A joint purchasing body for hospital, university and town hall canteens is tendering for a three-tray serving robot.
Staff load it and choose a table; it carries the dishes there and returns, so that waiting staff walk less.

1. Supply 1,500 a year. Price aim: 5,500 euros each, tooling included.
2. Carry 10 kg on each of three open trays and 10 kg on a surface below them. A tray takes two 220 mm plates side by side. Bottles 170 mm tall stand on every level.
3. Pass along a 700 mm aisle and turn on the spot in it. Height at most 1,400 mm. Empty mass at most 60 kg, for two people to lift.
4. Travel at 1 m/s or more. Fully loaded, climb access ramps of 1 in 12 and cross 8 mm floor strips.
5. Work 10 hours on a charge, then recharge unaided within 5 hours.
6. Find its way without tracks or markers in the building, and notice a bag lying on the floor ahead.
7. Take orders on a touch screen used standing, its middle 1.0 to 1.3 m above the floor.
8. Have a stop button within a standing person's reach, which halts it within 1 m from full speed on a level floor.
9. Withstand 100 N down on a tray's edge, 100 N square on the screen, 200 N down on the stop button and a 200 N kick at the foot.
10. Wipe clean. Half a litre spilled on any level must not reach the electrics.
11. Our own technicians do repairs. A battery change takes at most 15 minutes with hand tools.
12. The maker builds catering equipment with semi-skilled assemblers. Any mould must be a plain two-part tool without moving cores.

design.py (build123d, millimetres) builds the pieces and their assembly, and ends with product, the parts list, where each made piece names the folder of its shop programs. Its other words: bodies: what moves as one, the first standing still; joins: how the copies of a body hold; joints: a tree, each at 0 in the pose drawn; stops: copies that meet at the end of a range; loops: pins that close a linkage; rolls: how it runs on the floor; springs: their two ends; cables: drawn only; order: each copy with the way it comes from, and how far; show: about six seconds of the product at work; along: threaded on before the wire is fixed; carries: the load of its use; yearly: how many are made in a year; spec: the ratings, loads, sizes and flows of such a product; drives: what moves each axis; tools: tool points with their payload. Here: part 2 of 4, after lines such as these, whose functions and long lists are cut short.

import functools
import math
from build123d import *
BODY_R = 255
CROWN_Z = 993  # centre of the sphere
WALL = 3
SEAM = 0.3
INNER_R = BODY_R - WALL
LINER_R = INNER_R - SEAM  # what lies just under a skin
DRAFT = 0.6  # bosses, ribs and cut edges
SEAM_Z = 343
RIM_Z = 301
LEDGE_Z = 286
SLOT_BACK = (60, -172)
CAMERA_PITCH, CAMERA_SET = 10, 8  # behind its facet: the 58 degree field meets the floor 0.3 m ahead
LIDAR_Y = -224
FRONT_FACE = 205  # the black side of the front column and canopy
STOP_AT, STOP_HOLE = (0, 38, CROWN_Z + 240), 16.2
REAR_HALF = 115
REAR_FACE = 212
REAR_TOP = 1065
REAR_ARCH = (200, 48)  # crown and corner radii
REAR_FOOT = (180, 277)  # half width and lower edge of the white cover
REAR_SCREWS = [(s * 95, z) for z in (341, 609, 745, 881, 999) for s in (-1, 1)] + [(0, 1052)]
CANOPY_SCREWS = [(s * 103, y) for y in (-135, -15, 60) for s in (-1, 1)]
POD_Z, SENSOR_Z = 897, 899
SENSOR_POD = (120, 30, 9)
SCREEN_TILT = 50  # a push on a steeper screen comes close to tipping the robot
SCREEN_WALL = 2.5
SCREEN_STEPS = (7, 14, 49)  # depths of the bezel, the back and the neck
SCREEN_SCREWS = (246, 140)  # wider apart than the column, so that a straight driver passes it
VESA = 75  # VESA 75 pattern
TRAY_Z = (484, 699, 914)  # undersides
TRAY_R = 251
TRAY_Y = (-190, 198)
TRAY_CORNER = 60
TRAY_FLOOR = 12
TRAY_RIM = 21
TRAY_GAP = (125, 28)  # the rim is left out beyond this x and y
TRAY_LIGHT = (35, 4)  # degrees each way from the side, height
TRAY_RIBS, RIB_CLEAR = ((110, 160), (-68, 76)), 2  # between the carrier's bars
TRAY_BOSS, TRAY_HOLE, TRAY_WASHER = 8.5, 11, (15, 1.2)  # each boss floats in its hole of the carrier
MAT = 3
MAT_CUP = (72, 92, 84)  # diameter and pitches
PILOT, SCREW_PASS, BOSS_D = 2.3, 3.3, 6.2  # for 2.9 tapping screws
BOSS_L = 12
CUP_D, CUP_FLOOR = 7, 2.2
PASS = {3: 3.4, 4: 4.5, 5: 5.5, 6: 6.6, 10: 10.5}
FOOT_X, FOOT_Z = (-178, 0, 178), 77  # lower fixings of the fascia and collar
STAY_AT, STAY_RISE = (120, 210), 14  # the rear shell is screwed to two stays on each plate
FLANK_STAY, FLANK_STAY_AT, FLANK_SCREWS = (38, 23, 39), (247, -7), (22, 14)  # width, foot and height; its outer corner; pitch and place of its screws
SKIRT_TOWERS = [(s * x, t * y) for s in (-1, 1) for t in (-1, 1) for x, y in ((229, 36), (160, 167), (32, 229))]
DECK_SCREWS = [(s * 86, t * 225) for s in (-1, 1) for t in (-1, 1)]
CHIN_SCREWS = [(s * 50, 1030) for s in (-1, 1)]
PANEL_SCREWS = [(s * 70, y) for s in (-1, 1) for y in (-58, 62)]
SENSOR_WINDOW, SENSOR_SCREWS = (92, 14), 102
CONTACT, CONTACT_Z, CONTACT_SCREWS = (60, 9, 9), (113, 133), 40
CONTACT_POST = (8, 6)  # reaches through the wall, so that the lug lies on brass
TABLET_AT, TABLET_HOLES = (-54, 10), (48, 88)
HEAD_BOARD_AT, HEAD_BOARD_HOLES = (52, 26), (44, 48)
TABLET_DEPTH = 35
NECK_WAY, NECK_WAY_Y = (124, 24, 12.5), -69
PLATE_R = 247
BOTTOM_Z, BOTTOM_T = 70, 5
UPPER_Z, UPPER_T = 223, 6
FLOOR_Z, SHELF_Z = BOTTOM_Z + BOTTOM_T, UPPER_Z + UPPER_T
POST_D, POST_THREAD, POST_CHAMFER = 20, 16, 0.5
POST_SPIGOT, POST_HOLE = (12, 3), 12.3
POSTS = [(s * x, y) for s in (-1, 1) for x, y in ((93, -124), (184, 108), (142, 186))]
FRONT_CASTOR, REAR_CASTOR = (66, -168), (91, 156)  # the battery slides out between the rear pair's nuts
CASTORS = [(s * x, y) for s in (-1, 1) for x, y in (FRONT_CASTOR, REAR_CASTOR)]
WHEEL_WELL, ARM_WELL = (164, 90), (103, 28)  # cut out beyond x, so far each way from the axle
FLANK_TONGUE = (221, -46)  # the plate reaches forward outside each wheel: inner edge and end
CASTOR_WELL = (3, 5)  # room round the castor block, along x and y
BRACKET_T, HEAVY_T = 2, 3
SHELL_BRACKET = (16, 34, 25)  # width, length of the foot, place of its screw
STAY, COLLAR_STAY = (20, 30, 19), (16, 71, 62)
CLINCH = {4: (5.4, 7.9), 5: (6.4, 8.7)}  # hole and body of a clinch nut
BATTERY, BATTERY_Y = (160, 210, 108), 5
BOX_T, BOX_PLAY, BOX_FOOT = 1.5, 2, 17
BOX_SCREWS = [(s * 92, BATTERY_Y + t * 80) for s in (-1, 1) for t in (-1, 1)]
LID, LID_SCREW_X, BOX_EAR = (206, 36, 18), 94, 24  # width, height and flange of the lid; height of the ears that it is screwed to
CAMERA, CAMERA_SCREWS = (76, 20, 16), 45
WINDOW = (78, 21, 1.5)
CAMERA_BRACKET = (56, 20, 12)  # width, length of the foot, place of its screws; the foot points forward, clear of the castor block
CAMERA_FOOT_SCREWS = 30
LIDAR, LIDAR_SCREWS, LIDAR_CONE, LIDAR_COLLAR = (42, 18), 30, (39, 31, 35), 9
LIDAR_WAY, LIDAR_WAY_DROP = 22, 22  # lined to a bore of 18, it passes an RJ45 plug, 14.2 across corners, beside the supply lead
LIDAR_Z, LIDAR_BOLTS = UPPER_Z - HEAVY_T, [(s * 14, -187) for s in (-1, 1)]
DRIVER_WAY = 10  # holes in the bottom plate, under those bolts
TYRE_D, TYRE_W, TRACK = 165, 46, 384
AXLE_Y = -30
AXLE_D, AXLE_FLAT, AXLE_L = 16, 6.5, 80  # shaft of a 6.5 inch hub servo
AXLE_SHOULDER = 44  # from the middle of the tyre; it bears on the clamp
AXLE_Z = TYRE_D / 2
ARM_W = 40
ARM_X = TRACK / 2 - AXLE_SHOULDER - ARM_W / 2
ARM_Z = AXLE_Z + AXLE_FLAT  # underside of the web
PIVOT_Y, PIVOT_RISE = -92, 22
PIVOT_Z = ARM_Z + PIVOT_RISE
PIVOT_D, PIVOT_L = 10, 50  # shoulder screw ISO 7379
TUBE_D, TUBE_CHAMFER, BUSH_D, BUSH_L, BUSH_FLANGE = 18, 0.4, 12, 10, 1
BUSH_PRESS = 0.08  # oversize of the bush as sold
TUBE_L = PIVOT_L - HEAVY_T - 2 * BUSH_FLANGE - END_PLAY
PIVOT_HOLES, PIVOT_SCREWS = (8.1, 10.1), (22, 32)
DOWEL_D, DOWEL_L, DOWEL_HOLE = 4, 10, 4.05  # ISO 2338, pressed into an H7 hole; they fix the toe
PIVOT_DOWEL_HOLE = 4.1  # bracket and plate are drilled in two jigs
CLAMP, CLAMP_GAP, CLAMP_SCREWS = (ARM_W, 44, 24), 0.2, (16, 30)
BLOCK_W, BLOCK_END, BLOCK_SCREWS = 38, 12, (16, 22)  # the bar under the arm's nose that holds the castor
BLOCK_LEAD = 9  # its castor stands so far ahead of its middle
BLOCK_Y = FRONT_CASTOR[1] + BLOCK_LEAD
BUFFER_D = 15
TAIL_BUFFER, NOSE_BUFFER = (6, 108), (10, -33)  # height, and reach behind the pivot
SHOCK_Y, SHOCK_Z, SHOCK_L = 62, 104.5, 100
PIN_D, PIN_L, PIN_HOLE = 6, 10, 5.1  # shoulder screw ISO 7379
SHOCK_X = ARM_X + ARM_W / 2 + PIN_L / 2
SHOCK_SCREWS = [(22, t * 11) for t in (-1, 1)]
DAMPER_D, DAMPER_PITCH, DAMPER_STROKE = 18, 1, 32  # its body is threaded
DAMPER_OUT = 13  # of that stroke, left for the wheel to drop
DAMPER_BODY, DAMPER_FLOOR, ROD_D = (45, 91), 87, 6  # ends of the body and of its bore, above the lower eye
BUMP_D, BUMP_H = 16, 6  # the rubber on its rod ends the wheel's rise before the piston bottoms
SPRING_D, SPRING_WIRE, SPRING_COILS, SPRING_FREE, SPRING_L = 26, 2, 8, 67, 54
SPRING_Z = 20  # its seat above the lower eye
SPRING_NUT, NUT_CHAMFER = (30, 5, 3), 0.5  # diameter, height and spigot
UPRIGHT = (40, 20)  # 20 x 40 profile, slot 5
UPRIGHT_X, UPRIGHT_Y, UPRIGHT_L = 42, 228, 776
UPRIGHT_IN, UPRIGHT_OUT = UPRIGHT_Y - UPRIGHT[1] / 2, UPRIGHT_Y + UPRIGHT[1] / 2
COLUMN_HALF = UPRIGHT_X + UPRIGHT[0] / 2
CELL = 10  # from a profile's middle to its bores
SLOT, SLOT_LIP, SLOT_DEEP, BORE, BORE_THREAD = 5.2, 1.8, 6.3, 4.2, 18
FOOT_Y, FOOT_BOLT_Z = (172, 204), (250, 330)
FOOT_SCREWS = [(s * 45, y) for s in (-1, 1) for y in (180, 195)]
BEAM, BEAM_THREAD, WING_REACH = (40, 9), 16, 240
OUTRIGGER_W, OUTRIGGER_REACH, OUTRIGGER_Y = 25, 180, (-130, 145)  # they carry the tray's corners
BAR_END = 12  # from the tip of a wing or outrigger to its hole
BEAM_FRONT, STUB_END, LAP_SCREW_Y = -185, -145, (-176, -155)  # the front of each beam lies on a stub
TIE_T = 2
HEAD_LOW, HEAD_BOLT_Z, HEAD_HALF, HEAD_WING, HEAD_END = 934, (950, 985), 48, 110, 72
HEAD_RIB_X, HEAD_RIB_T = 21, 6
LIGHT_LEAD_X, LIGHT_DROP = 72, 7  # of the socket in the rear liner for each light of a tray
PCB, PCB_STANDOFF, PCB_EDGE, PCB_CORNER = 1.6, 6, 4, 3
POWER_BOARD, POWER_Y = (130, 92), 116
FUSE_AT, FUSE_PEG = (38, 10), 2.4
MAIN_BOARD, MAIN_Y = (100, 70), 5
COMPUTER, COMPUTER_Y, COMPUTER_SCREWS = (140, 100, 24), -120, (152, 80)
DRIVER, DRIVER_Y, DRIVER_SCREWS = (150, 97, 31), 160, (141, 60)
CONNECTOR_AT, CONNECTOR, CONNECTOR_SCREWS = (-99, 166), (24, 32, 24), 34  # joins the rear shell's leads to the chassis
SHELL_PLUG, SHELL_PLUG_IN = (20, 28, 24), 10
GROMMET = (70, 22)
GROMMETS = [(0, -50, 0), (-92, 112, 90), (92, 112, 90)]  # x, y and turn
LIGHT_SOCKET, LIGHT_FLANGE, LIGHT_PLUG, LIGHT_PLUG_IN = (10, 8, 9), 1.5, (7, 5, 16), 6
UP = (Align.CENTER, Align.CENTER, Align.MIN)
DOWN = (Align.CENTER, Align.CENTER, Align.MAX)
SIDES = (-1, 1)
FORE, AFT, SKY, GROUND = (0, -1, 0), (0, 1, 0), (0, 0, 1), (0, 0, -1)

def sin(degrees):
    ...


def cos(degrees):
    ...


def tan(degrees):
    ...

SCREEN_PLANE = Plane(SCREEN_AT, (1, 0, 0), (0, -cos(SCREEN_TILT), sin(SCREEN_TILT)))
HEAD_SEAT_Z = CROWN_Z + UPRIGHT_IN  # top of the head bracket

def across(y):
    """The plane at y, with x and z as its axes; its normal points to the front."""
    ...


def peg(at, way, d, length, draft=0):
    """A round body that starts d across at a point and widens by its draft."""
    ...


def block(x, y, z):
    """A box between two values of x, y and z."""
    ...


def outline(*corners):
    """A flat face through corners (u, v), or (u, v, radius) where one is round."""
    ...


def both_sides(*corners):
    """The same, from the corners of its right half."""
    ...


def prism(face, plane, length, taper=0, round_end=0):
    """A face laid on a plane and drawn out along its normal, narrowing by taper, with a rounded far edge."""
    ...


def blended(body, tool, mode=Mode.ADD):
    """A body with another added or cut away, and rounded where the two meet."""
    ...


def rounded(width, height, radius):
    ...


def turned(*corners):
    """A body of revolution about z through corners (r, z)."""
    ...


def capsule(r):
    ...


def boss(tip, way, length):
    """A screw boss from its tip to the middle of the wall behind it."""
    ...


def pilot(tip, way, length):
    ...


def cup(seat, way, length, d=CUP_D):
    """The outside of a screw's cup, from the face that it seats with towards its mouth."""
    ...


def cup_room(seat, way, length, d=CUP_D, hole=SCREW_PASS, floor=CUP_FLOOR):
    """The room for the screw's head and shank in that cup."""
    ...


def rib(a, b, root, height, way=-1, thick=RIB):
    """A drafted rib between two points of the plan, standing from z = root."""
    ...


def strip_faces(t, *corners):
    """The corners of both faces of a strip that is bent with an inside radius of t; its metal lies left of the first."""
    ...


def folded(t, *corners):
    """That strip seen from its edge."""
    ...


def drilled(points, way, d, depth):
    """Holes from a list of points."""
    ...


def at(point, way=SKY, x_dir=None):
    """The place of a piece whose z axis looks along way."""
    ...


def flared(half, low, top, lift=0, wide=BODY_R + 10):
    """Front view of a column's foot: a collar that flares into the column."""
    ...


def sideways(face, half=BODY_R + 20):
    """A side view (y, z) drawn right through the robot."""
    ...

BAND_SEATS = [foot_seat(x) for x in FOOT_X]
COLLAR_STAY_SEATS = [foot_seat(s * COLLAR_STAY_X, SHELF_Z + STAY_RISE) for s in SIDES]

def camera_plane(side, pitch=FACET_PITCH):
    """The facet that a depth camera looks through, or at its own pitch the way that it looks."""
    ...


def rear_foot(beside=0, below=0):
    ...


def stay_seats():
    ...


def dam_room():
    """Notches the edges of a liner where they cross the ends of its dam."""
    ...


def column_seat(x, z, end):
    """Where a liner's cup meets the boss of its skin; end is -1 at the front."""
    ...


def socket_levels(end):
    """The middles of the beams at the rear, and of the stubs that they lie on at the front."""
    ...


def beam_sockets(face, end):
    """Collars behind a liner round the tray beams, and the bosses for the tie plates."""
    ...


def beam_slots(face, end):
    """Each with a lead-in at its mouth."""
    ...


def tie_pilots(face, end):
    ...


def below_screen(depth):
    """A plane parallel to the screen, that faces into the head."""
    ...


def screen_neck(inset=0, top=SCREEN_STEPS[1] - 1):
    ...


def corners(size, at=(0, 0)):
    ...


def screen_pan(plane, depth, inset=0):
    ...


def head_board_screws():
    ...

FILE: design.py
def neck_way():
    """Lets the cables into the neck, under the chin."""
    width, length, height = NECK_WAY
    return prism(rounded(width, length, 4), Plane((0, NECK_WAY_Y, -SCREEN_STEPS[2] - 1)), height + 1, 3)


def make_screen_back():
    """The screen's back, with the neck that sinks into the head and holds its boards."""
    lip, back, deep = SCREEN_STEPS
    floor = deep - SCREEN_WALL
    with BuildPart() as tub:
        add(blended(screen_pan(below_screen(lip), back - lip), screen_neck()))
        add([screen_pan(below_screen(lip), back - lip, SCREEN_WALL), screen_neck(SCREEN_WALL, lip + 1)], mode=Mode.SUBTRACT)
        add([boss(p, GROUND, floor + 1 - TABLET_DEPTH) for p in head_board_screws()])
        add([pilot(p, GROUND, floor - TABLET_DEPTH) for p in head_board_screws()], mode=Mode.SUBTRACT)
        with BuildSketch(Plane.XY.offset(-deep)):  # bosses for the inserts
            with GridLocations(VESA, VESA, 2, 2):
                Circle(4.75)
        extrude(amount=8, taper=DRAFT)
        with BuildSketch(Plane.XY.offset(-deep)):
            with GridLocations(VESA, VESA, 2, 2):
                Circle(2.5)
        extrude(amount=8, mode=Mode.SUBTRACT)
        add(neck_way(), mode=Mode.SUBTRACT)
        add([peg((x, y, -back), SKY, SCREW_PASS, SCREEN_WALL) for x, y in corners(SCREEN_SCREWS)], mode=Mode.SUBTRACT)
    return tub.part


# ---------------------------------------------------------------- Rear column
def arch(grow, low):
    """Front view of the rear column."""
    crown, corner = REAR_ARCH
    with BuildSketch() as face:
        with BuildLine():
            half, shoulder = REAR_HALF + grow, REAR_TOP - crown + math.sqrt((crown + grow) ** 2 - (REAR_HALF + grow) ** 2)
            Polyline((-half, shoulder), (-half, low), (half, low), (half, shoulder))
            ThreePointArc((half, shoulder), (0, REAR_TOP + grow), (-half, shoulder))
        make_face()
        fillet(face.vertices().group_by(Axis.Y)[-1], corner + grow)
    return face.sketch.face()


@functools.cache
def rear_body(inset=0):
    body = prism(arch(0.7 - inset, LEDGE_Z - 40), across(BODY_R), BODY_R - REAR_FACE - inset, 1.5, 11 - inset)
    return (body & block((-200, 200), (0, 300), (LEDGE_Z + SEAM - inset, 2 * CROWN_Z))).solid()


def sensor_pod(inset=0):
    width, height, rise = SENSOR_POD
    base = Plane((0, REAR_FACE + 1 + inset, POD_Z), (1, 0, 0), FORE)
    return prism(rounded(width - 1.4 * inset, height - 1.4 * inset, 11 - 0.7 * inset), base, rise + 1, 18, 3.5 - inset)


LIGHT_SEATS = [(s * LIGHT_LEAD_X, REAR_FACE, z - LIGHT_DROP) for z in TRAY_Z for s in SIDES]


def rear_liner_holes():
    window = prism(rounded(*SENSOR_WINDOW, 6), Plane((0, REAR_FACE - 4, SENSOR_Z), (1, 0, 0), FORE), SENSOR_POD[2])
    cutout = rounded(LIGHT_SOCKET[0] + 0.2, LIGHT_SOCKET[1] + 0.2, 0.3)
    return [window, dam_room(), *[prism(cutout, across(REAR_FACE + WALL + 1), WALL + 2).moved(Pos(x, 0, z)) for x, _, z in LIGHT_SEATS]]


SENSOR_SEATS = [(s * SENSOR_SCREWS / 2, REAR_FACE + 1, SENSOR_Z) for s in SIDES]


def make_rear_liner():
    seats = [column_seat(x, z, 1) for x, z in REAR_SCREWS]
    with BuildPart() as liner:
        add(blended(rear_body(), sensor_pod()) & capsule(LINER_R))
        add([rear_body(WALL), sensor_pod(WALL)], mode=Mode.SUBTRACT)
        add([cup(p, FORE, 3 * BOSS_L) & rear_body(1) for p in seats] + beam_sockets(REAR_FACE, 1))
        add([boss(p, FORE, SENSOR_POD[2] - 1) for p in SENSOR_SEATS])
        add([pilot(p, FORE, SENSOR_POD[2] - 0.5) for p in SENSOR_SEATS], mode=Mode.SUBTRACT)
        add([cup_room(p, FORE, 3 * BOSS_L) for p in seats] + beam_slots(REAR_FACE, 1) + tie_pilots(REAR_FACE, 1) + rear_liner_holes(), mode=Mode.SUBTRACT)
    return liner.part


def rear_cover_view():
    with BuildSketch() as face:
        add(arch(0, SEAM_Z + 30))
        add(flared(REAR_HALF, 0, SEAM_Z + 40) & (rear_foot() + both_sides((REAR_FOOT[0], RIM_Z), (REAR_FOOT[0], CROWN_Z))))
    return face.sketch.face()


def make_rear_cover():
    """White back of the rear column but for its edge."""
    tips = [column_seat(x, z, 1) for x, z in REAR_SCREWS]
    with BuildPart() as cover:
        add(capsule(BODY_R) & prism(rear_cover_view(), across(BODY_R + 5), BODY_R - 100))
        add(capsule(INNER_R), mode=Mode.SUBTRACT)
        add([boss(p, AFT, 2 * BOSS_L) & capsule(BODY_R - 1) for p in tips])
        add([pilot(p, AFT, BOSS_L - 0.5) for p in tips], mode=Mode.SUBTRACT)
    return cover.part


# ---------------------------------------------------------------- Trays
def tray_plan(inset=0):
    front, back = TRAY_Y
    with BuildSketch() as face:
        Circle(TRAY_R - inset)
        with Locations((0, (front + back) / 2)):
            Rectangle(3 * TRAY_R, back - front - 2 * inset, mode=Mode.INTERSECT)
        fillet([v for v in face.vertices() if abs(v.Y) > 100], TRAY_CORNER - inset)
    return face.sketch.face()


def tray_light_room(outer, inner, low, high, spare=0):
    with BuildPart() as arc:
        revolve(outline((inner, low), (outer, low), (outer, high), (inner, high)).moved(Plane.XZ.location).rotate(Axis.Z, -TRAY_LIGHT[0] - spare), Axis.Z, 2 * (TRAY_LIGHT[0] + spare))
    return arc.part.solid()


TRAY_SCREWS = [(s * (reach - BAR_END), y) for s in SIDES for reach, y in ((WING_REACH, 0), *[(OUTRIGGER_REACH, v) for v in OUTRIGGER_Y])]


def tray_ribs(side):
    """They span the bays of the carrier, and run out from it to the rim."""
    (along, crosswise), (front, back), under = TRAY_RIBS, OUTRIGGER_Y, TRAY_FLOOR - WALL
    wing, outrigger = BEAM[0] / 2 + RIB_CLEAR, OUTRIGGER_W / 2 + RIB_CLEAR
    bays = ((-TRAY_R, front - outrigger), (front + outrigger, -wing), (wing, back - outrigger), (back + outrigger, TRAY_R))
    ribs = [rib((side * (COLUMN_HALF + RIB_CLEAR), v), (side * TRAY_R, v), under, 5) for v in crosswise]
    ribs += [rib((side * u, a), (side * u, b), under, 5) for u in along for a, b in bays]
    return [r & prism(tray_plan(1.5), Plane.XY, TRAY_FLOOR) for r in ribs]


def make_tray():
    """Its floor has no hole: it lies on the carrier, and is screwed from below into brass inserts."""
    under, waist, lean = TRAY_FLOOR - WALL, TRAY_FLOOR - WALL + 0.5, 2
    with BuildPart() as tray:
        add(prism(tray_plan(), Plane.XY.offset(waist), TRAY_RIM - waist, lean, 1))
        add(prism(tray_plan(), Plane.XY.offset(waist), waist, lean).mirror(Plane.XY.offset(waist)))
        add(prism(tray_plan(WALL), Plane.XY.offset(-TRAY_RIM), TRAY_RIM - TRAY_FLOOR, lean, 1.5).mirror(Plane.XY), mode=Mode.SUBTRACT)
        add(prism(tray_plan(WALL - 0.5), Plane.XY, under, lean, 1), mode=Mode.SUBTRACT)
        x, y = TRAY_GAP
        for s in SIDES:
            gap = outline((s * x, y), (s * 300, y), (s * 300, 300), (s * x, 300))
            add(prism(gap, Plane.XY.offset(-TRAY_RIM - 1), TRAY_RIM + 1 - TRAY_FLOOR, 15).mirror(Plane.XY), mode=Mode.SUBTRACT)
            add(tray_light_room(TRAY_R + 2, TRAY_R - 6, -1, TRAY_LIGHT[1], 0.3).rotate(Axis.Z, 90 - 90 * s), mode=Mode.SUBTRACT)
            notch = both_sides((BEAM[0] / 2 + 4, -1), (BEAM[0] / 2 + 3, under, 2)).moved(Pos(s * UPRIGHT_X, 0))  # for a beam's rear end
            add(prism(notch, across(TRAY_R), TRAY_R), mode=Mode.SUBTRACT)
            add(tray_ribs(s))
        add([peg((u, v, 0), SKY, TRAY_BOSS, under + 1, DRAFT) for u, v in TRAY_SCREWS])
        add(drilled([(u, v, 0) for u, v in TRAY_SCREWS], SKY, 5, under), mode=Mode.SUBTRACT)
    return tray.part


def make_tray_mat():
    d, along, deep = MAT_CUP
    cups = [((i - (count - 1) / 2) * along, (k - 1.5) * deep + 4) for k, count in enumerate((4, 5, 5, 4)) for i in range(count)]
    with BuildPart() as mat:
        add(prism(tray_plan(WALL + 2.5), Plane.XY, MAT, 10))
        with BuildSketch(Plane.XY.offset(MAT)):
            with Locations(*cups):
                Circle(d / 2)
        extrude(amount=-0.9, taper=45, mode=Mode.SUBTRACT)
    return mat.part


# ---------------------------------------------------------------- Chassis, all
SHELL_BRACKET_PLACES = [Location((x, y, BOTTOM_Z - BRACKET_T), 180) for x, y, _ in BAND_SEATS]
COLLAR_STAY_PLACES = [Location((x, y - CUP_FLOOR, SHELF_Z), 180) for x, y, _ in COLLAR_STAY_SEATS]
STAY_PLACES = [Pos(x, y, z - STAY_RISE) for x, y, z in stay_seats()]
FLANK_STAY_PLACES = [Location((s * FLANK_STAY_AT[0], FLANK_STAY_AT[1], z), -90 * s) for z in (FLOOR_Z, SHELF_Z) for s in SIDES]


CAMERA_BACK = CAMERA_SET + CAMERA[2]


def camera_seat(side):
    """The back of a depth camera."""
    return camera_plane(side, CAMERA_PITCH).offset(-CAMERA_BACK)


CAMERA_DROP = (camera_seat(1).origin.Z - FLOOR_Z) / cos(CAMERA_PITCH)


def camera_bracket_place(side):
    return at(camera_seat(side).from_local_coords((0, -CAMERA_DROP, 0)), SKY, camera_seat(side).x_dir)


def spots(place, points):
    """Points of a piece's plan, as they lie in the robot."""
    return [tuple((place * Pos(*p)).position)[:2] for p in points]


PIVOT_FEET = [p for s in SIDES for p in corners(PIVOT_SCREWS, (s * ARM_X, PIVOT_Y))]
PIVOT_DOWELS, CLAMP_DOWELS = ([(0, t * screws[1] / 2) for t in SIDES] for screws in (PIVOT_SCREWS, CLAMP_SCREWS))
PLATE_DOWELS = [(s * ARM_X, PIVOT_Y + y) for s in SIDES for _, y in PIVOT_DOWELS]
TAIL_BUFFERS, NOSE_BUFFERS = ([(s * ARM_X, PIVOT_Y + reach) for s in SIDES] for _, reach in (TAIL_BUFFER, NOSE_BUFFER))
CAMERA_FOOT_HOLES = [(s * CAMERA_FOOT_SCREWS / 2, -CAMERA_BRACKET[2]) for s in SIDES]
CAMERA_FEET = [p for s in SIDES for p in spots(camera_bracket_place(s), CAMERA_FOOT_HOLES)]
SHELL_FEET = [spots(place, [(0, -SHELL_BRACKET[2])])[0] for place in SHELL_BRACKET_PLACES]
COLLAR_FEET = [spots(place, [(0, -COLLAR_STAY[2])])[0] for place in COLLAR_STAY_PLACES]
STAY_FEET = [(s * STAY_AT[0], STAY_AT[1] - STAY[2]) for s in SIDES]
FLANK_HOLES = [(s * FLANK_SCREWS[0] / 2, -FLANK_SCREWS[1]) for s in SIDES]
FLANK_FEET = [p for place in FLANK_STAY_PLACES[:2] for p in spots(place, FLANK_HOLES)]
BOTTOM_TAPS = {5: BOX_SCREWS + CAMERA_FEET + SHELL_FEET + STAY_FEET + FLANK_FEET, 4: TAIL_BUFFERS + NOSE_BUFFERS + SKIRT_TOWERS}

UPRIGHTS = [(s * UPRIGHT_X, end * UPRIGHT_Y) for end in SIDES for s in SIDES]
BORE_X = [s * UPRIGHT_X + t * CELL for s in SIDES for t in SIDES]
SHOCK_BOLTS = [(s * (SHOCK_X - PIN_L / 2 - u), SHOCK_Y + v) for s in SIDES for u, v in SHOCK_SCREWS]
FOOT_BOLTS = [(x, end * y) for end in SIDES for x, y in FOOT_SCREWS]


def board_holes(size, y=0):
    return corners((size[0] - 2 * PCB_EDGE, size[1] - 2 * PCB_EDGE), (0, y))


BOARD_POSTS = board_holes(POWER_BOARD, POWER_Y) + board_holes(MAIN_BOARD, MAIN_Y)
COMPUTER_FEET, DRIVER_FEET = corners(COMPUTER_SCREWS, (0, COMPUTER_Y)), corners(DRIVER_SCREWS, (0, DRIVER_Y))
LIDAR_FEET = corners((LIDAR_SCREWS, LIDAR_SCREWS), (0, LIDAR_Y))
CONNECTOR_FEET = [(CONNECTOR_AT[0] + s * CONNECTOR_SCREWS / 2, CONNECTOR_AT[1]) for s in SIDES]
UPPER_TAPS = {5: FOOT_BOLTS + STAY_FEET + COLLAR_FEET + FLANK_FEET, 4: DECK_SCREWS + COMPUTER_FEET + DRIVER_FEET + LIDAR_BOLTS + CONNECTOR_FEET, 3: BOARD_POSTS}
UPPER_DRILLS = {PASS[5]: SHOCK_BOLTS + [(x, end * UPRIGHT_Y) for end in SIDES for x in BORE_X]}


BLOCK_H, BLOCK_REACH = ARM_Z - BOTTOM_Z, ARM_X - FRONT_CASTOR[0] + BLOCK_END
BLOCK_L, BLOCK_STEM = BLOCK_REACH + ARM_W / 2, (BLOCK_REACH - BLOCK_END, BLOCK_LEAD)


def plate_wells():
    """The ways through the bottom plate for each drive wheel with its arm, and for each front castor's block."""
    (wheel_x, wheel_y), (arm_x, arm_y), (tongue_x, tongue_y) = WHEEL_WELL, ARM_WELL, FLANK_TONGUE
    well = [(300, -wheel_y), (wheel_x, -wheel_y, 8), (wheel_x, -arm_y, 5), (arm_x, -arm_y, 8), (arm_x, arm_y, 8), (wheel_x, arm_y, 5), (wheel_x, wheel_y, 8),
            (tongue_x, wheel_y, 8), (tongue_x, tongue_y - AXLE_Y, 5), (300, tongue_y - AXLE_Y)]
    castor = rounded(BLOCK_L + 2 * CASTOR_WELL[0], BLOCK_W + 2 * CASTOR_WELL[1], 4)
    return [way for s in SIDES for way in (outline(*[(s * x, AXLE_Y + y, *radius) for x, y, *radius in well]), castor.moved(Pos(s * (ARM_X + (ARM_W - BLOCK_L) / 2), BLOCK_Y)))]


def make_bottom_plate():
    wells = plate_wells()
    with BuildPart() as plate:
        with BuildSketch():
            Circle(PLATE_R)
            add(wells, mode=Mode.SUBTRACT)
            with Locations(*[(x, y - 22) for x, y, _ in BAND_SEATS]):  # these notches clock the shell brackets
                RectangleRounded(SHELL_BRACKET[0] + 1, 60, 2.5, mode=Mode.SUBTRACT)
            for d, points in {POST_HOLE: POSTS, PASS[10]: CASTORS[1::2], DRIVER_WAY: LIDAR_BOLTS, PASS[5]: PIVOT_FEET, **BOTTOM_TAPS}.items():
                with Locations(*points):
                    Circle(d / 2, mode=Mode.SUBTRACT)
            with Locations(*PLATE_DOWELS):
                Circle(DOWEL_D / 2, mode=Mode.SUBTRACT)  # H7
        extrude(amount=BOTTOM_T)
    return plate.part


def make_upper_plate():
    with BuildPart() as plate:
        with BuildSketch():
            Circle(PLATE_R)
            for d, points in {POST_HOLE: POSTS, CUP_D: LIDAR_FEET, **UPPER_DRILLS, **UPPER_TAPS}.items():
                with Locations(*points):
                    Circle(d / 2, mode=Mode.SUBTRACT)
            for x, y, turn in GROMMETS:
                with Locations((x, y)):
                    SlotOverall(*GROMMET, rotation=turn, mode=Mode.SUBTRACT)
        extrude(amount=UPPER_T)
    return plate.part


POST_L, POST_DRILL = UPPER_Z - FLOOR_Z, POST_THREAD + 4


def make_post():
    """A spigot at each end locates it in its plate."""
    d, height = POST_SPIGOT
    with BuildPart() as post:
        Cylinder(POST_D / 2, POST_L, align=UP)
        with Locations((0, 0, -height)):
            Cylinder(d / 2, POST_L + 2 * height, align=UP)
        rims = post.edges().filter_by(GeomType.CIRCLE)
        chamfer(rims.group_by(Edge.radius)[-1] + rims.group_by(Axis.Z)[0] + rims.group_by(Axis.Z)[-1], POST_CHAMFER)
        for z, way in ((-height, SKY), (POST_L + height, GROUND)):
            add([peg((0, 0, z), way, 8, POST_THREAD), peg((0, 0, z), way, 6.8, POST_DRILL)], mode=Mode.SUBTRACT)
    return post.part


def angle(t, width, foot, height):
    """A bent angle whose outer corner is the x axis: the foot points to -y, the leg stands up."""
    with BuildPart() as body:
        add(sideways(folded(t, (-foot, 0), (0, 0), (0, height)), width / 2))
        ends = body.edges().filter_by(Axis.Y).group_by(Axis.Z)[-1] + body.edges().filter_by(Axis.Z).group_by(Axis.Y)[0]
        fillet(ends, 3)
    return body.part


def make_shell_bracket():
    width, foot, screw = SHELL_BRACKET
    rise = FOOT_Z - BOTTOM_Z + BRACKET_T
    with BuildPart() as bracket:
        add(angle(BRACKET_T, width, foot, rise + 7))
        add([peg((0, 0, rise), FORE, SCREW_PASS, BRACKET_T), peg((0, -screw, 0), SKY, PASS[5], BRACKET_T)], mode=Mode.SUBTRACT)
    return bracket.part


def make_shell_stay():
    width, foot, screw = STAY
    with BuildPart() as stay:
        add(angle(BRACKET_T, width, foot, STAY_RISE + 9))
        add([peg((0, 0, STAY_RISE), FORE, CLINCH[4][0], BRACKET_T), peg((0, -screw, 0), SKY, PASS[5], BRACKET_T)], mode=Mode.SUBTRACT)
    return stay.part


def make_flank_stay():
    """Stands on each plate at the robot's widest point: it backs the fascia, and the rear shell's forks slide on to it."""
    with BuildPart() as stay:
        add(angle(BRACKET_T, *FLANK_STAY))
        add(drilled([(x, y, 0) for x, y in FLANK_HOLES], SKY, PASS[5], BRACKET_T), mode=Mode.SUBTRACT)
    return stay.part


def make_collar_stay():
    """Carries a knock on the collar into the upper plate; its screw lies under the hatch."""
    width, foot, screw = COLLAR_STAY
    with BuildPart() as stay:
        add(angle(HEAVY_T, width, foot, STAY_RISE + 7))
        add([peg((0, 0, STAY_RISE), FORE, SCREW_PASS, HEAVY_T), peg((0, -screw, 0), SKY, PASS[5], HEAVY_T)], mode=Mode.SUBTRACT)
    return stay.part


LIDAR_BACK = SLOT_BACK[1] + HEAVY_T

def make_lidar_bracket():
    """Hangs leg down under the upper plate; the leg shuts the notch in the fascia."""
    (side, height), drop = LIDAR, LIDAR_CONE[2]
    with BuildPart() as bracket:
        add(angle(HEAVY_T, side, LIDAR_BACK - LIDAR_Y + side / 2, HEAVY_T + height + drop))
        for d, points in ((PASS[3], LIDAR_FEET), (PASS[4], LIDAR_BOLTS)):
            add(drilled([(x, y - LIDAR_BACK, 0) for x, y in points], SKY, d, HEAVY_T), mode=Mode.SUBTRACT)
        add(peg((0, 0, LIDAR_WAY_DROP), FORE, LIDAR_WAY, HEAVY_T), mode=Mode.SUBTRACT)
    return bracket.part


def make_camera_bracket():
    width, foot, _ = CAMERA_BRACKET
    lean = Vector(0, sin(CAMERA_PITCH), cos(CAMERA_PITCH))
    top = lean * (CAMERA_DROP + CAMERA[1] / 2)
    heel = lean * (BRACKET_T / lean.Z)
    with BuildPart() as bracket:
        add(sideways(folded(BRACKET_T, (top.Y, top.Z), (heel.Y, heel.Z), (-foot, BRACKET_T)), width / 2))
        add(drilled([lean * CAMERA_DROP + Vector(s * CAMERA_SCREWS / 2, 0, 0) for s in SIDES], (0, lean.Z, -lean.Y), PASS[3], BRACKET_T), mode=Mode.SUBTRACT)
        add(drilled([(x, y, 0) for x, y in CAMERA_FOOT_HOLES], SKY, PASS[5], BRACKET_T), mode=Mode.SUBTRACT)
    return bracket.part


def make_camera_window():
    with BuildPart() as window:
        with BuildSketch():
            RectangleRounded(*WINDOW[:2], 9)
        extrude(amount=WINDOW[2])
    return window.part


LID_Y, LID_Z = BATTERY_Y + BATTERY[1] / 2 + BOX_PLAY, FLOOR_Z + BATTERY[2] / 2
LID_SCREWS = [(s * LID_SCREW_X, LID_Y, LID_Z) for s in SIDES]


def make_battery_box():
    """A hood over the battery, with a tab that stops it at the front and two ears for the lid."""
    half, end, high = BATTERY[0] / 2 + BOX_PLAY, BATTERY[1] / 2, BATTERY[2] + BOX_PLAY
    foot, tab, front, back = half + BOX_T + BOX_FOOT, half - 20, -end, end + BOX_PLAY
    with BuildPart() as box:
        add(prism(folded(BOX_T, (-foot, 0), (-half, 0), (-half, high), (half, high), (half, 0), (foot, 0)), across(end - 4), 2 * end - 8))
        add(sideways(folded(BOX_T, (front, high - 45), (front, high), (-end + 6, high)), tab))
        ear = prism(folded(BOX_T, (LID[0] / 2, back), (half, back), (half, end - 6)), Plane.XY.offset((BATTERY[2] - BOX_EAR) / 2), BOX_EAR)
        add([ear, ear.mirror(Plane.YZ)])
        with BuildSketch(Plane.XY.offset(high)):  # vents
            with GridLocations(30, 95, 4, 2):
                SlotOverall(60, 10, rotation=90)
        extrude(amount=BOX_T, mode=Mode.SUBTRACT)
        add(drilled([(x, y - BATTERY_Y, 0) for x, y in BOX_SCREWS], SKY, PASS[5], BOX_T), mode=Mode.SUBTRACT)
        add(drilled([(x, back, z - FLOOR_Z) for x, _, z in LID_SCREWS], FORE, CLINCH[5][0], BOX_T), mode=Mode.SUBTRACT)
    return box.part


def make_battery_lid():
    """A stiff angle across the back of the battery, screwed on from behind."""
    width, height, flange = LID
    with BuildPart() as lid:
        add(angle(BOX_T, width, flange, height))
        add(drilled([(s * LID_SCREW_X, 0, height / 2) for s in SIDES], FORE, PASS[5], BOX_T), mode=Mode.SUBTRACT)
    return lid.part


# ---------------------------------------------------------------- Suspension, all
def make_pivot_bracket():
    half, rise = (PIVOT_L + HEAVY_T) / 2, PIVOT_Z - FLOOR_Z
    with BuildPart() as bracket:
        add(prism(folded(HEAVY_T, (-half, rise + 14), (-half, 0), (half, 0), (half, rise + 14)), across(30), 60))
        add(sideways(both_sides((24, -1), (24, 20), (13, rise + 13, 6))), mode=Mode.INTERSECT)
        add([peg((half, 0, rise), (-1, 0, 0), PIVOT_HOLES[1], HEAVY_T), peg((-half, 0, rise), (1, 0, 0), PIVOT_HOLES[0], HEAVY_T)], mode=Mode.SUBTRACT)
        for d, points in ((CLINCH[5][0], corners(PIVOT_SCREWS)), (PIVOT_DOWEL_HOLE, PIVOT_DOWELS)):
            add(drilled([(x, y, 0) for x, y in points], SKY, d, HEAVY_T), mode=Mode.SUBTRACT)
    return bracket.part


WHEEL_REACH = AXLE_Y - PIVOT_Y
ARM_SCREWS = corners(CLAMP_SCREWS, (0, WHEEL_REACH)) + corners(BLOCK_SCREWS, (0, BLOCK_Y - PIVOT_Y))
ARM_DOWELS = [(x, y + WHEEL_REACH) for x, y in CLAMP_DOWELS]


def make_swing_arm():
    """A channel about its pivot: the nose carries a castor, the tail the drive wheel and the shock absorber; each end meets a buffer."""
    half, web, nose, tail = ARM_W / 2, -PIVOT_RISE, BLOCK_Y - BLOCK_W / 2 - PIVOT_Y, SHOCK_Y + 10 - PIVOT_Y
    pin_y, pin_z = SHOCK_Y - PIVOT_Y, SHOCK_Z - PIVOT_Z
    top = pin_z + 8
    with BuildPart() as arm:
        add(prism(folded(HEAVY_T, (-half, 20), (-half, web), (half, web), (half, 20)), across(tail), tail - nose))
        add(sideways(outline((nose, web - 1), (nose, top, 5), (-20, 15, 20), (WHEEL_REACH, 15, 20), (pin_y - 20, top, 20), (tail, top, 5), (tail, web - 1))), mode=Mode.INTERSECT)
        add([peg((-half, 0, 0), (1, 0, 0), TUBE_D + 0.2, ARM_W), peg((-half, pin_y, pin_z), (1, 0, 0), PIN_HOLE, ARM_W)], mode=Mode.SUBTRACT)
        for d, points in ((PASS[6], ARM_SCREWS), (DOWEL_HOLE, ARM_DOWELS)):
            add(drilled([(x, y, web) for x, y in points], SKY, d, HEAVY_T), mode=Mode.SUBTRACT)
    return arm.part


def make_castor_block():
    """Screwed under the nose of an arm, and turned over for the other side; it reaches inward along x, so that its castor swings clear of the skirt."""
    with BuildPart() as bar:
        with Locations(((BLOCK_REACH - ARM_W / 2) / 2, 0)):
            Box(BLOCK_L, BLOCK_W, BLOCK_H)
        with GridLocations(*BLOCK_SCREWS, 2, 2):
            Hole(3)  # M6
        with Locations(BLOCK_STEM):
            Hole(5)  # M10
    return bar.part


def make_pivot_tube():
    with BuildPart() as tube:
        Cylinder(TUBE_D / 2, TUBE_L)
        Hole(BUSH_D / 2)  # H7 for the bushes
        chamfer(tube.edges().filter_by(GeomType.CIRCLE), TUBE_CHAMFER)
    return tube.part


def make_axle_clamp():
    """Presses the flat of the hub's shaft against the arm; its top is z = 0."""
    length, width, height = CLAMP
    with BuildPart() as clamp:
        Box(length, width, height, align=DOWN)
        with BuildSketch(Plane.YZ):
            SlotCenterToCenter(2 * (AXLE_FLAT - CLAMP_GAP), AXLE_D, rotation=90)
        extrude(amount=length, both=True, mode=Mode.SUBTRACT)
        with GridLocations(*CLAMP_SCREWS, 2, 2):
            Hole(3)  # M6
        with Locations(*CLAMP_DOWELS):
            Hole(DOWEL_D / 2)  # H7
    return clamp.part


def make_shock_bracket():
    drop = UPPER_Z - SHOCK_Z - SHOCK_L
    with BuildPart() as bracket:
        add(prism(folded(HEAVY_T, (32, 0), (0, 0), (0, -drop - 9)), across(20), 40))
        add(sideways(both_sides((20, 1), (20, -drop + 4), (9, -drop - 8, 4))), mode=Mode.INTERSECT)
        add([peg((0, 0, -drop), (1, 0, 0), PIN_HOLE, HEAVY_T), *drilled([(u, v, 0) for u, v in SHOCK_SCREWS], GROUND, CLINCH[5][0], HEAVY_T)], mode=Mode.SUBTRACT)
    return bracket.part


def make_spring():
    with BuildPart() as spring:
        Cylinder(SPRING_D / 2, SPRING_L, align=UP)
        Hole(SPRING_D / 2 - SPRING_WIRE)
    return spring.part


SPIGOT_D = SPRING_D - 2 * SPRING_WIRE - 0.4


def make_spring_nut():
    """Sets the preload, 19 N as drawn, which adds about as much to the tyre's load; its knurled rim is turned by hand with the rear shell off."""
    d, height, spigot = SPRING_NUT
    with BuildPart() as nut:
        Cylinder(d / 2, height, align=UP)
        chamfer(nut.edges().filter_by(GeomType.CIRCLE), NUT_CHAMFER)
        Cylinder(SPIGOT_D / 2, spigot, align=DOWN)
        Hole(DAMPER_D / 2)
        add(peg((0, d / 2, height / 2), FORE, 3, d / 2), mode=Mode.SUBTRACT)  # M3, for the screw that locks it
    return nut.part


# ---------------------------------------------------------------- Frame of the columns, all
def profile_section():
    """The 20 x 40 profile with slot 5."""
    half = UPRIGHT[1] / 2
    groove = both_sides((SLOT / 2, half + 1), (SLOT / 2, half - SLOT_LIP), (5.6, half - SLOT_LIP), (5.6, half - 3.3), (SLOT / 2, half - SLOT_DEEP))
    with BuildSketch() as face:
        RectangleRounded(*UPRIGHT, 1.5)
        for s in SIDES:
            with Locations(*[Location((s * CELL, 0), turn) for turn in (0, 180, -90 * s)]):
                add(groove, mode=Mode.SUBTRACT)
        add(both_sides((2.7, 8.2), (2.7, 6.1), (6.3, 2.5), (6.3, -2.5), (2.7, -6.1), (2.7, -8.2)), mode=Mode.SUBTRACT)
        with GridLocations(2 * CELL, 0, 2, 1):
            Circle(BORE / 2, mode=Mode.SUBTRACT)
    return face.sketch.face()


STUB_Z, BEAM_Z = socket_levels(-1), socket_levels(1)
UPRIGHT_HOLES = [(s * CELL, UPRIGHT[1] / 2, z - SHELF_Z) for s in SIDES for z in (*STUB_Z, *BEAM_Z, *HEAD_BOLT_Z)]


def make_upright():
    with BuildPart() as upright:
        extrude(profile_section(), amount=UPRIGHT_L)
        add(drilled(UPRIGHT_HOLES, FORE, PASS[5], UPRIGHT[1]), mode=Mode.SUBTRACT)
        add(drilled([(s * CELL, 0, 0) for s in SIDES], SKY, 5, BORE_THREAD), mode=Mode.SUBTRACT)  # M5
    return upright.part


def make_column_foot():
    """Two gussets on one base, drawn for the rear column."""
    near, far = FOOT_Y
    half, edge, top, clear = COLUMN_HALF + HEAVY_T, UPRIGHT_OUT - 1, FOOT_BOLT_Z[1] - SHELF_Z + 12, 11
    cheek = outline((near, -1), (far, -1), (far, clear, 3), (edge, clear, 3), (edge, top, 4), (UPRIGHT_IN, top, 4), (UPRIGHT_IN, 46, 6), (near, 20, 4))
    with BuildPart() as foot:
        add(prism(folded(HEAVY_T, (-half, top), (-half, 0), (half, 0), (half, top)), across(edge), edge - near))
        add(sideways(cheek), mode=Mode.INTERSECT)
        add(drilled([(-half, UPRIGHT_Y, z - SHELF_Z) for z in FOOT_BOLT_Z], (1, 0, 0), PASS[5], 2 * half), mode=Mode.SUBTRACT)
        add(drilled([(x, y, 0) for x, y in FOOT_SCREWS], SKY, PASS[5], HEAVY_T), mode=Mode.SUBTRACT)
    return foot.part


BEAM_DRILL = BEAM_THREAD + 3
LAP_SINK = 11.2  # head of an M5 screw, ISO 10642


def end_threads(end):
    mouths = [(s * CELL, end * UPRIGHT_IN, 0) for s in SIDES]
    return drilled(mouths, (0, -end, 0), 5, BEAM_THREAD) + drilled(mouths, (0, -end, 0), BORE, BEAM_DRILL)  # M5


def make_tray_beam():
    with BuildPart() as beam:
        with Locations((0, (BEAM_FRONT + UPRIGHT_IN) / 2)):
            Box(BEAM[0], UPRIGHT_IN - BEAM_FRONT, BEAM[1])
        add(end_threads(1), mode=Mode.SUBTRACT)
        with Locations(*[(0, y, BEAM[1] / 2) for y in LAP_SCREW_Y]):
            CounterSinkHole(PASS[5] / 2, LAP_SINK / 2, counter_sink_angle=90)
    return beam.part


def make_tray_stub():
    """Stands out of a front upright, as a ledge for a beam."""
    with BuildPart() as stub:
        with Locations((0, (STUB_END - UPRIGHT_IN) / 2)):
            Box(BEAM[0], STUB_END + UPRIGHT_IN, BEAM[1])
        add(end_threads(-1), mode=Mode.SUBTRACT)
        with Locations(*[(0, y) for y in LAP_SCREW_Y]):
            Hole(2.5)  # M5
    return stub.part


WING_L, OUTRIGGER_L, CROSS_L = WING_REACH - COLUMN_HALF, OUTRIGGER_REACH - COLUMN_HALF, 2 * UPRIGHT_X - BEAM[0]


def side_bar(length, width):
    """Welded to the side of a beam at x = 0; a boss of the tray stands in the hole at its tip."""
    with BuildPart() as bar:
        Box(length, width, BEAM[1], align=(Align.MIN, Align.CENTER, Align.CENTER))
        with Locations((length - BAR_END, 0)):
            Hole(TRAY_HOLE / 2)
    return bar.part


def make_tray_wing():
    return side_bar(WING_L, BEAM[0])


def make_tray_outrigger():
    return side_bar(OUTRIGGER_L, OUTRIGGER_W)


def make_tray_cross():
    with BuildPart() as cross:
        Box(CROSS_L, *BEAM)
    return cross.part


def make_tie_plate():
    with BuildPart() as plate:
        with BuildSketch():
            RectangleRounded(2 * COLUMN_HALF, 20, 4)
            Circle(SCREW_PASS / 2, mode=Mode.SUBTRACT)
            with Locations(*[(x, 0) for x in BORE_X]):
                Circle(PASS[5] / 2, mode=Mode.SUBTRACT)
        extrude(amount=TIE_T)
    return plate.part


NECK_FLOOR = SCREEN_PLANE.offset(-SCREEN_STEPS[2])
HEAD_KNEE = (-UPRIGHT_IN, NECK_FLOOR.origin.Z - (NECK_FLOOR.origin.Y + UPRIGHT_IN) / tan(SCREEN_TILT))
HEAD_BROW = (NECK_FLOOR.origin.Y + (HEAD_SEAT_Z - NECK_FLOOR.origin.Z) * tan(SCREEN_TILT), HEAD_SEAT_Z)
HEAD_PATH = [(HEAD_END, HEAD_SEAT_Z), HEAD_BROW, HEAD_KNEE, (-UPRIGHT_IN, HEAD_LOW)]
HEAD_BOLTS = [(s * (UPRIGHT_X - CELL), z) for s in SIDES for z in HEAD_BOLT_Z]
VESA_HOLES = [NECK_FLOOR.from_local_coords(p) for p in corners((VESA, VESA))]


def make_head_bracket():
    """Rises from the front uprights, carries the screen, and reaches back under the canopy."""
    chin_z, brow = CHIN_SCREWS[0][1], HEAD_BROW[0]
    front = both_sides((COLUMN_HALF, HEAD_LOW, 5), (COLUMN_HALF, chin_z + 10), (HEAD_HALF, chin_z + 24), (HEAD_HALF, HEAD_SEAT_Z + 1))
    plan = both_sides((HEAD_HALF, brow), (HEAD_HALF, brow + 10), (82, brow + 10), (HEAD_WING, -36, 10), (HEAD_WING, HEAD_END, 10))
    with BuildPart() as bracket:
        add(sideways(folded(BRACKET_T, *HEAD_PATH), HEAD_WING))
        add(prism(front, across(brow + 5), BODY_R).fuse(prism(plan, Plane.XY.offset(HEAD_SEAT_Z - 10), 11)), mode=Mode.INTERSECT)
        add(drilled([(x, -UPRIGHT_IN, z) for x, z in HEAD_BOLTS], AFT, CLINCH[5][0], BRACKET_T), mode=Mode.SUBTRACT)
        add(drilled([(x, -UPRIGHT_IN, z) for x, z in CHIN_SCREWS], AFT, SCREW_PASS, BRACKET_T), mode=Mode.SUBTRACT)
        add(drilled(VESA_HOLES, -NECK_FLOOR.z_dir, PASS[4], BRACKET_T), mode=Mode.SUBTRACT)
        with BuildSketch(Plane.XY.offset(HEAD_SEAT_Z)):
            with Locations(*PANEL_SCREWS, *[p for p in CANOPY_SCREWS if p[1] > brow]):
                Circle(SCREW_PASS / 2)
            with Locations((0, STOP_AT[1] - 12)):  # for the leads of the stop button and the ceiling camera
                RectangleRounded(32, 60, 8)
        extrude(amount=-BRACKET_T, mode=Mode.SUBTRACT)
    return bracket.part


def make_head_rib():
    """Welded under the head bracket, clear of the liners; y and z of the robot are its x and y."""
    inner = FRONT_FACE + WALL + 1
    with BuildPart() as stiffener:
        with BuildSketch():
            add(outline(*strip_faces(BRACKET_T, *HEAD_PATH)[1], (HEAD_END, HEAD_LOW)))
            add(outline((-inner, HEAD_LOW - 1), (-inner, CROWN_Z + inner, inner), (HEAD_END + 1, CROWN_Z + inner), (HEAD_END + 1, HEAD_LOW - 1)), mode=Mode.SUBTRACT)
        extrude(amount=HEAD_RIB_T)
    return stiffener.part


CONTACT_THREAD, CONTACT_DRILL, CONTACT_CHAMFER = 6.5, 7.4, 1
LUG_THREAD, LUG_DRILL = 8, 10


def make_charging_contact():
    """The lug is screwed to its post, metal to metal; the two small screws only hold it to the shell."""
    length, width, height = CONTACT
    with BuildPart() as contact:
        with BuildSketch():
            SlotOverall(length, width)
        extrude(amount=height)
        chamfer(contact.edges().group_by(Axis.Z)[-1], CONTACT_CHAMFER)
        Cylinder(CONTACT_POST[0] / 2, CONTACT_POST[1], align=DOWN)
        add([peg((0, 0, -CONTACT_POST[1]), SKY, d, depth) for d, depth in ((4, LUG_THREAD), (3.3, LUG_DRILL))], mode=Mode.SUBTRACT)  # M4
        mouths = [(s * CONTACT_SCREWS / 2, 0, 0) for s in SIDES]
        add(drilled(mouths, SKY, 3, CONTACT_THREAD) + drilled(mouths, SKY, 2.5, CONTACT_DRILL), mode=Mode.SUBTRACT)  # M3
    return contact.part


# ---------------------------------------------------------------- Boards, all
def bare_board(size):
    with BuildPart() as board:
        with BuildSketch():
            RectangleRounded(*size, PCB_CORNER)
            with Locations(*board_holes(size)):
                Circle(1.6, mode=Mode.SUBTRACT)
        extrude(amount=PCB)
    return board.part


HEAD_BOARD = tuple(pitch + 2 * PCB_EDGE for pitch in HEAD_BOARD_HOLES)
TABLET = tuple(pitch + 2 * PCB_EDGE for pitch in TABLET_HOLES)


def make_power_board():
    with BuildPart() as board:
        add(bare_board(POWER_BOARD))
        with Locations(FUSE_AT):
            Hole(FUSE_PEG / 2)
    return board.part


def make_main_board():
    return bare_board(MAIN_BOARD)


def make_head_board():
    return bare_board(HEAD_BOARD)


# ---------------------------------------------------------------- Hub servo wheel, bought: z is its axis and points outward
HUB_R, HUB_HALF, MAGNET_R, GAP_R = 70, TYRE_W / 2, 64, 61
HUB_BEARING = (20, 37, 9)  # 6904-2RS
HUB_BEARING_Z = (-19, 8)
HUB_SCREWS = [(67 * cos(a), 67 * sin(a), -HUB_HALF) for a in range(0, 360, 60)]


def make_hub_shaft():
    with BuildPart() as shaft:
        add(turned((4, -AXLE_L), (AXLE_D / 2 - 0.5, -AXLE_L), (AXLE_D / 2, -AXLE_L + 0.5), (AXLE_D / 2, -AXLE_SHOULDER), (10, -AXLE_SHOULDER), (10, -10), (12, -10), (12, 8), (10, 8), (10, 16), (0, 16), (0, -3), (4, -3)))
        add(block((AXLE_FLAT, 10), (-10, 10), (-AXLE_L, -AXLE_SHOULDER)), mode=Mode.SUBTRACT)
    return shaft.part


def make_hub_grommet():
    """Grips the lead where it leaves the hollow shaft."""
    with BuildPart() as grommet:
        add(turned((3.3, -AXLE_L - 4), (4.5, -AXLE_L - 4), (5.5, -AXLE_L), (4, -AXLE_L), (4, 8 - AXLE_L), (3.3, 8 - AXLE_L)))
    return grommet.part


def make_hub_stator():
    with BuildPart() as stator:
        add(turned((12, -2), (38, -2), (38, -12), (GAP_R - 0.6, -12), (GAP_R - 0.6, 12), (38, 12), (38, 2), (12, 2)))
        with PolarLocations(52, 27):
            Box(18, 5, 24, mode=Mode.SUBTRACT)
    return stator.part


def make_hub_winding():
    with BuildPart() as winding:
        add(turned((43.5, -17, 2), (57, -17, 2), (57, 15.5, 2), (43.5, 15.5, 2)))
        add(make_hub_stator(), mode=Mode.SUBTRACT)
    return winding.part


def make_hub_encoder():
    """The ring that carries the Hall sensors and the reader."""
    with BuildPart() as encoder:
        add(turned((12, 2), (36, 2), (36, 4), (12, 4)))
        add(block((25, 35), (-6, 6), (4, 7)))
    return encoder.part


def make_hub_code_disc():
    with BuildPart() as disc:
        add(turned((23, 8), (35, 8), (35, 9), (23, 9)))
    return disc.part


def make_hub_brake():
    """Magnet, springs and end plate, fast to the stator; the disc runs in its slot."""
    with BuildPart() as brake:
        add(turned((24, -2), (37, -2), (37, -19), (24, -19), (24, -16.2), (35, -16.2), (35, -12.8), (24, -12.8)))
    return brake.part


def make_hub_brake_disc():
    """Turns with the hub's cover."""
    with BuildPart() as disc:
        add(turned((23, -16), (34.5, -16), (34.5, -13), (23, -13)))
    return disc.part


def make_hub_bearing_ring(outer):
    bore, outside, width = HUB_BEARING
    with BuildPart() as race:
        Cylinder(outside / 2 if outer else 12.5, width, align=UP)
        Hole(12.55 if outer else bore / 2)
    return race.part


def make_hub_drum():
    with BuildPart() as drum:
        add(turned((0, HUB_HALF), (26, HUB_HALF, 6), (34, 20, 6), (HUB_R, 20, 1), (HUB_R, -20), (MAGNET_R, -20), (MAGNET_R, 17), (23, 17), (23, 8), (18.5, 8), (18.5, 17), (16, 17), (16, 19), (0, 19)))
        add(drilled(HUB_SCREWS, SKY, 3, 13), mode=Mode.SUBTRACT)
    return drum.part


def make_hub_magnets():
    with BuildPart() as magnets:
        add(turned((GAP_R, -13), (MAGNET_R, -13), (MAGNET_R, 13), (GAP_R, 13)))
        with PolarLocations(GAP_R, 30):
            Box(4, 1, 26, mode=Mode.SUBTRACT)
    return magnets.part


def make_hub_cover():
    with BuildPart() as cover:
        add(turned((10.5, -HUB_HALF), (HUB_R, -HUB_HALF), (HUB_R, -20), (23, -20), (23, -10), (18.5, -10), (18.5, -19), (16, -19), (16, -20), (10.5, -20)))
        add(drilled(HUB_SCREWS, SKY, PASS[3], 3), mode=Mode.SUBTRACT)
    return cover.part


def make_hub_tyre():
    with BuildPart() as tyre:
        add(turned((HUB_R, -HUB_HALF), (AXLE_Z, -HUB_HALF, 9), (AXLE_Z, HUB_HALF, 9), (HUB_R, HUB_HALF)))
    return tyre.part


# ---------------------------------------------------------------- Damper, bush, buffer and castor, bought
BUMP_Z = SPRING_Z + 3  # on the spigot of the spring's seat


def damper_eye(z):
    return peg((0.2 - PIN_L / 2, 0, z), (1, 0, 0), 13, PIN_L - 0.4)


def pin_hole(z):
    return peg((-PIN_L, 0, z), (1, 0, 0), PIN_D + 0.06, 2 * PIN_L)


def make_damper_body():
    (low, high), bore = DAMPER_BODY, ROD_D / 2 + 0.05
    with BuildPart() as body:
        add([turned((bore, low), (DAMPER_D / 2, low), (DAMPER_D / 2, high), (4, high + 1), (4, 96), (0, 96), (0, DAMPER_FLOOR), (bore, DAMPER_FLOOR)), damper_eye(SHOCK_L)])
        add(pin_hole(SHOCK_L), mode=Mode.SUBTRACT)
    return body.part


def make_damper_rod():
    seat, tip = SPRING_Z, DAMPER_FLOOR - DAMPER_STROKE + DAMPER_OUT
    with BuildPart() as rod:
        add([turned((0, 4), (4, 4), (4, seat - 3), (14, seat - 3), (14, seat), (SPIGOT_D / 2, seat), (SPIGOT_D / 2, BUMP_Z), (ROD_D / 2, BUMP_Z), (ROD_D / 2, tip), (0, tip)), damper_eye(0)])
        add(pin_hole(0), mode=Mode.SUBTRACT)
    return rod.part


def make_bump_rubber():
    with BuildPart() as rubber:
        Cylinder(BUMP_D / 2, BUMP_H, align=UP)
        fillet(rubber.edges().sort_by(Axis.Z)[-1], 1)
        Hole(ROD_D / 2)
    return rubber.part


def make_bush():
    low, r = BUSH_FLANGE - BUSH_L, (BUSH_D + BUSH_PRESS) / 2
    with BuildPart() as bush:
        add(turned((PIVOT_D / 2 + 0.03, low), (BUSH_D / 2 - 0.45, low), (r, low + 0.8), (r, 0), (9, 0), (9, BUSH_FLANGE), (PIVOT_D / 2 + 0.5, BUSH_FLANGE), (PIVOT_D / 2 + 0.03, BUSH_FLANGE - 0.5)))
    return bush.part


def make_buffer(height):
    with BuildPart() as buffer:
        Cylinder(BUFFER_D / 2, height, align=UP)
        fillet(buffer.edges().sort_by(Axis.Z)[-1], 1.5)
        Cylinder(2, 6, align=DOWN)
    return buffer.part


CASTOR_D, CASTOR_W, CASTOR_TREAD, CASTOR_TYRE, CASTOR_TRAIL, CASTOR_SEAT = 60, 48, 16, 6, 20, 3
CASTOR_AXLE = (CASTOR_TRAIL, 0, CASTOR_D / 2 - BOTTOM_Z)


def make_castor_stem():
    with BuildPart() as stem:
        Cylinder(5, 15, align=UP)
        chamfer(stem.edges().sort_by(Axis.Z)[-1], 1)
        with BuildSketch():
            RegularPolygon(8, 6, major_radius=False)
        extrude(amount=-CASTOR_SEAT)
        Cylinder(4, 30, align=DOWN)
    return stem.part


def make_castor_hood():
    """The body between the wheels, with the swivel's ball race in its boss."""
    gap, axle = CASTOR_W - 2 * CASTOR_TREAD, at(CASTOR_AXLE, AFT)
    with BuildPart() as hood:
        with BuildSketch(Plane.XZ):
            with Locations((CASTOR_TRAIL, CASTOR_AXLE[2])):
                Circle(CASTOR_D / 2 - 2)
        extrude(amount=gap / 2, both=True)
        add(peg((0, 0, -CASTOR_SEAT - 0.2), GROUND, gap + 4, 30))
        add([peg(Vector(CASTOR_AXLE) + Vector(0, s * gap / 2, 0), (0, s, 0), CASTOR_D + 2, CASTOR_TREAD) for s in SIDES], mode=Mode.SUBTRACT)
        add(Cylinder(3, CASTOR_W - 8, mode=Mode.PRIVATE).moved(axle))
        add(peg((0, 0, 0), GROUND, 8.2, 30.2), mode=Mode.SUBTRACT)
    return hood.part


CASTOR_FACES, CASTOR_RIM = (CASTOR_W / 2 - CASTOR_TREAD + 0.3, CASTOR_W / 2), CASTOR_D / 2 - CASTOR_TYRE


def make_castor_wheel():
    """One of the pair, about the middle of the axle; z points outward."""
    inner, outer = CASTOR_FACES
    with BuildPart() as wheel:
        add(turned((3.1, inner), (CASTOR_RIM, inner), (CASTOR_RIM, outer), (21, outer), (21, outer - 1.5), (7, outer - 1.5), (7, outer), (0, outer), (0, outer - 3.9), (3.1, outer - 3.9)))
    return wheel.part


def make_castor_tyre():
    inner, outer = CASTOR_FACES
    with BuildPart() as tyre:
        add(turned((CASTOR_RIM, inner), (CASTOR_D / 2, inner, 3), (CASTOR_D / 2, outer, 3), (CASTOR_RIM, outer)))
    return tyre.part


# ---------------------------------------------------------------- Electric units, bought
BATTERY_PLUG, BATTERY_DATA = (45, BATTERY[1] / 2, 88), (66, BATTERY[1] / 2, 99)


def make_battery():
    with BuildPart() as pack:
        Box(*BATTERY, align=UP)
        fillet(pack.edges(), 4)
        for (x, y, z), half in ((BATTERY_PLUG, 9), (BATTERY_DATA, 6)):
            add(block((x - half, x + half), (y, y + 8), (z - 5, z + 5)))
    return pack.part


def finned_case(size, flange, holes, fins):
    """A case on a flange with four holes, with fins along y."""
    length, width, height = size
    with BuildPart() as case:
        Box(flange, width, 3, align=UP)
        Box(length, width, height, align=UP)
        fillet(case.edges().filter_by(Axis.Z), 3)
        with Locations((0, 0, height)):
            with GridLocations(8, 0, fins, 1):
                Box(5, width, 4, align=DOWN, mode=Mode.SUBTRACT)
        with GridLocations(*holes, 2, 2):
            Hole(PASS[4] / 2)
    return case.part


PORT_Z, PORT_PITCH = 11, 20
USB, RJ45, POWER_JACK, SMA = (15, 7), (16, 14), (12, 9), (7, 7)
COMPUTER_SIDES = {-1: {"ceiling": USB, "head": RJ45, "board": USB, "supply": POWER_JACK}, 1: {"antenna": SMA, "lidar": RJ45, "left": USB, "right": USB}}  # from the front
COMPUTER_PORTS = {name: (side, (k - 1.5) * PORT_PITCH, size) for side, ports in COMPUTER_SIDES.items() for k, (name, size) in enumerate(ports.items())}
DRIVER_PORTS = {"supply": 22, "run": 1, "can": -20, "left": 52, "right": -52}
DRIVER_CASE, DRIVER_CAN_OUT = DRIVER[0] - 20, (10, 16)  # the port in its side: behind its middle, and under its flange


def make_computer():
    """Its ports look sideways, under the hatch."""
    with BuildPart() as computer:
        add(finned_case(COMPUTER, COMPUTER_SCREWS[0] + 12, COMPUTER_SCREWS, 15))
        for side, y, size in COMPUTER_PORTS.values():
            with Locations((side * COMPUTER[0] / 2, y, PORT_Z)):
                Box(2, *size)
    return computer.part


def make_driver():
    with BuildPart() as driver:
        add(finned_case((DRIVER_CASE, *DRIVER[1:]), DRIVER[0], DRIVER_SCREWS, 13))
        with Locations(*[(x, DRIVER[1] / 2, PORT_Z + 5) for x in DRIVER_PORTS.values()]):
            Box(18, 2, 16)
        with Locations((DRIVER_CASE / 2, -DRIVER_CAN_OUT[0], DRIVER_CAN_OUT[1])):
            Box(2, 12, 8)
    return driver.part


def shell_plug_body(play=0):
    """The plug with its key, from the floor of its socket downward."""
    width, length, height = SHELL_PLUG
    top = SHELL_PLUG_IN - CONNECTOR[2]
    key = block((width / 2, width / 2 + 1 + play), (4 - play, 7 + play), (top - SHELL_PLUG_IN, top))
    return block((-width / 2 - play, width / 2 + play), (-length / 2 - play, length / 2 + play), (top - height, top)).fuse(key)
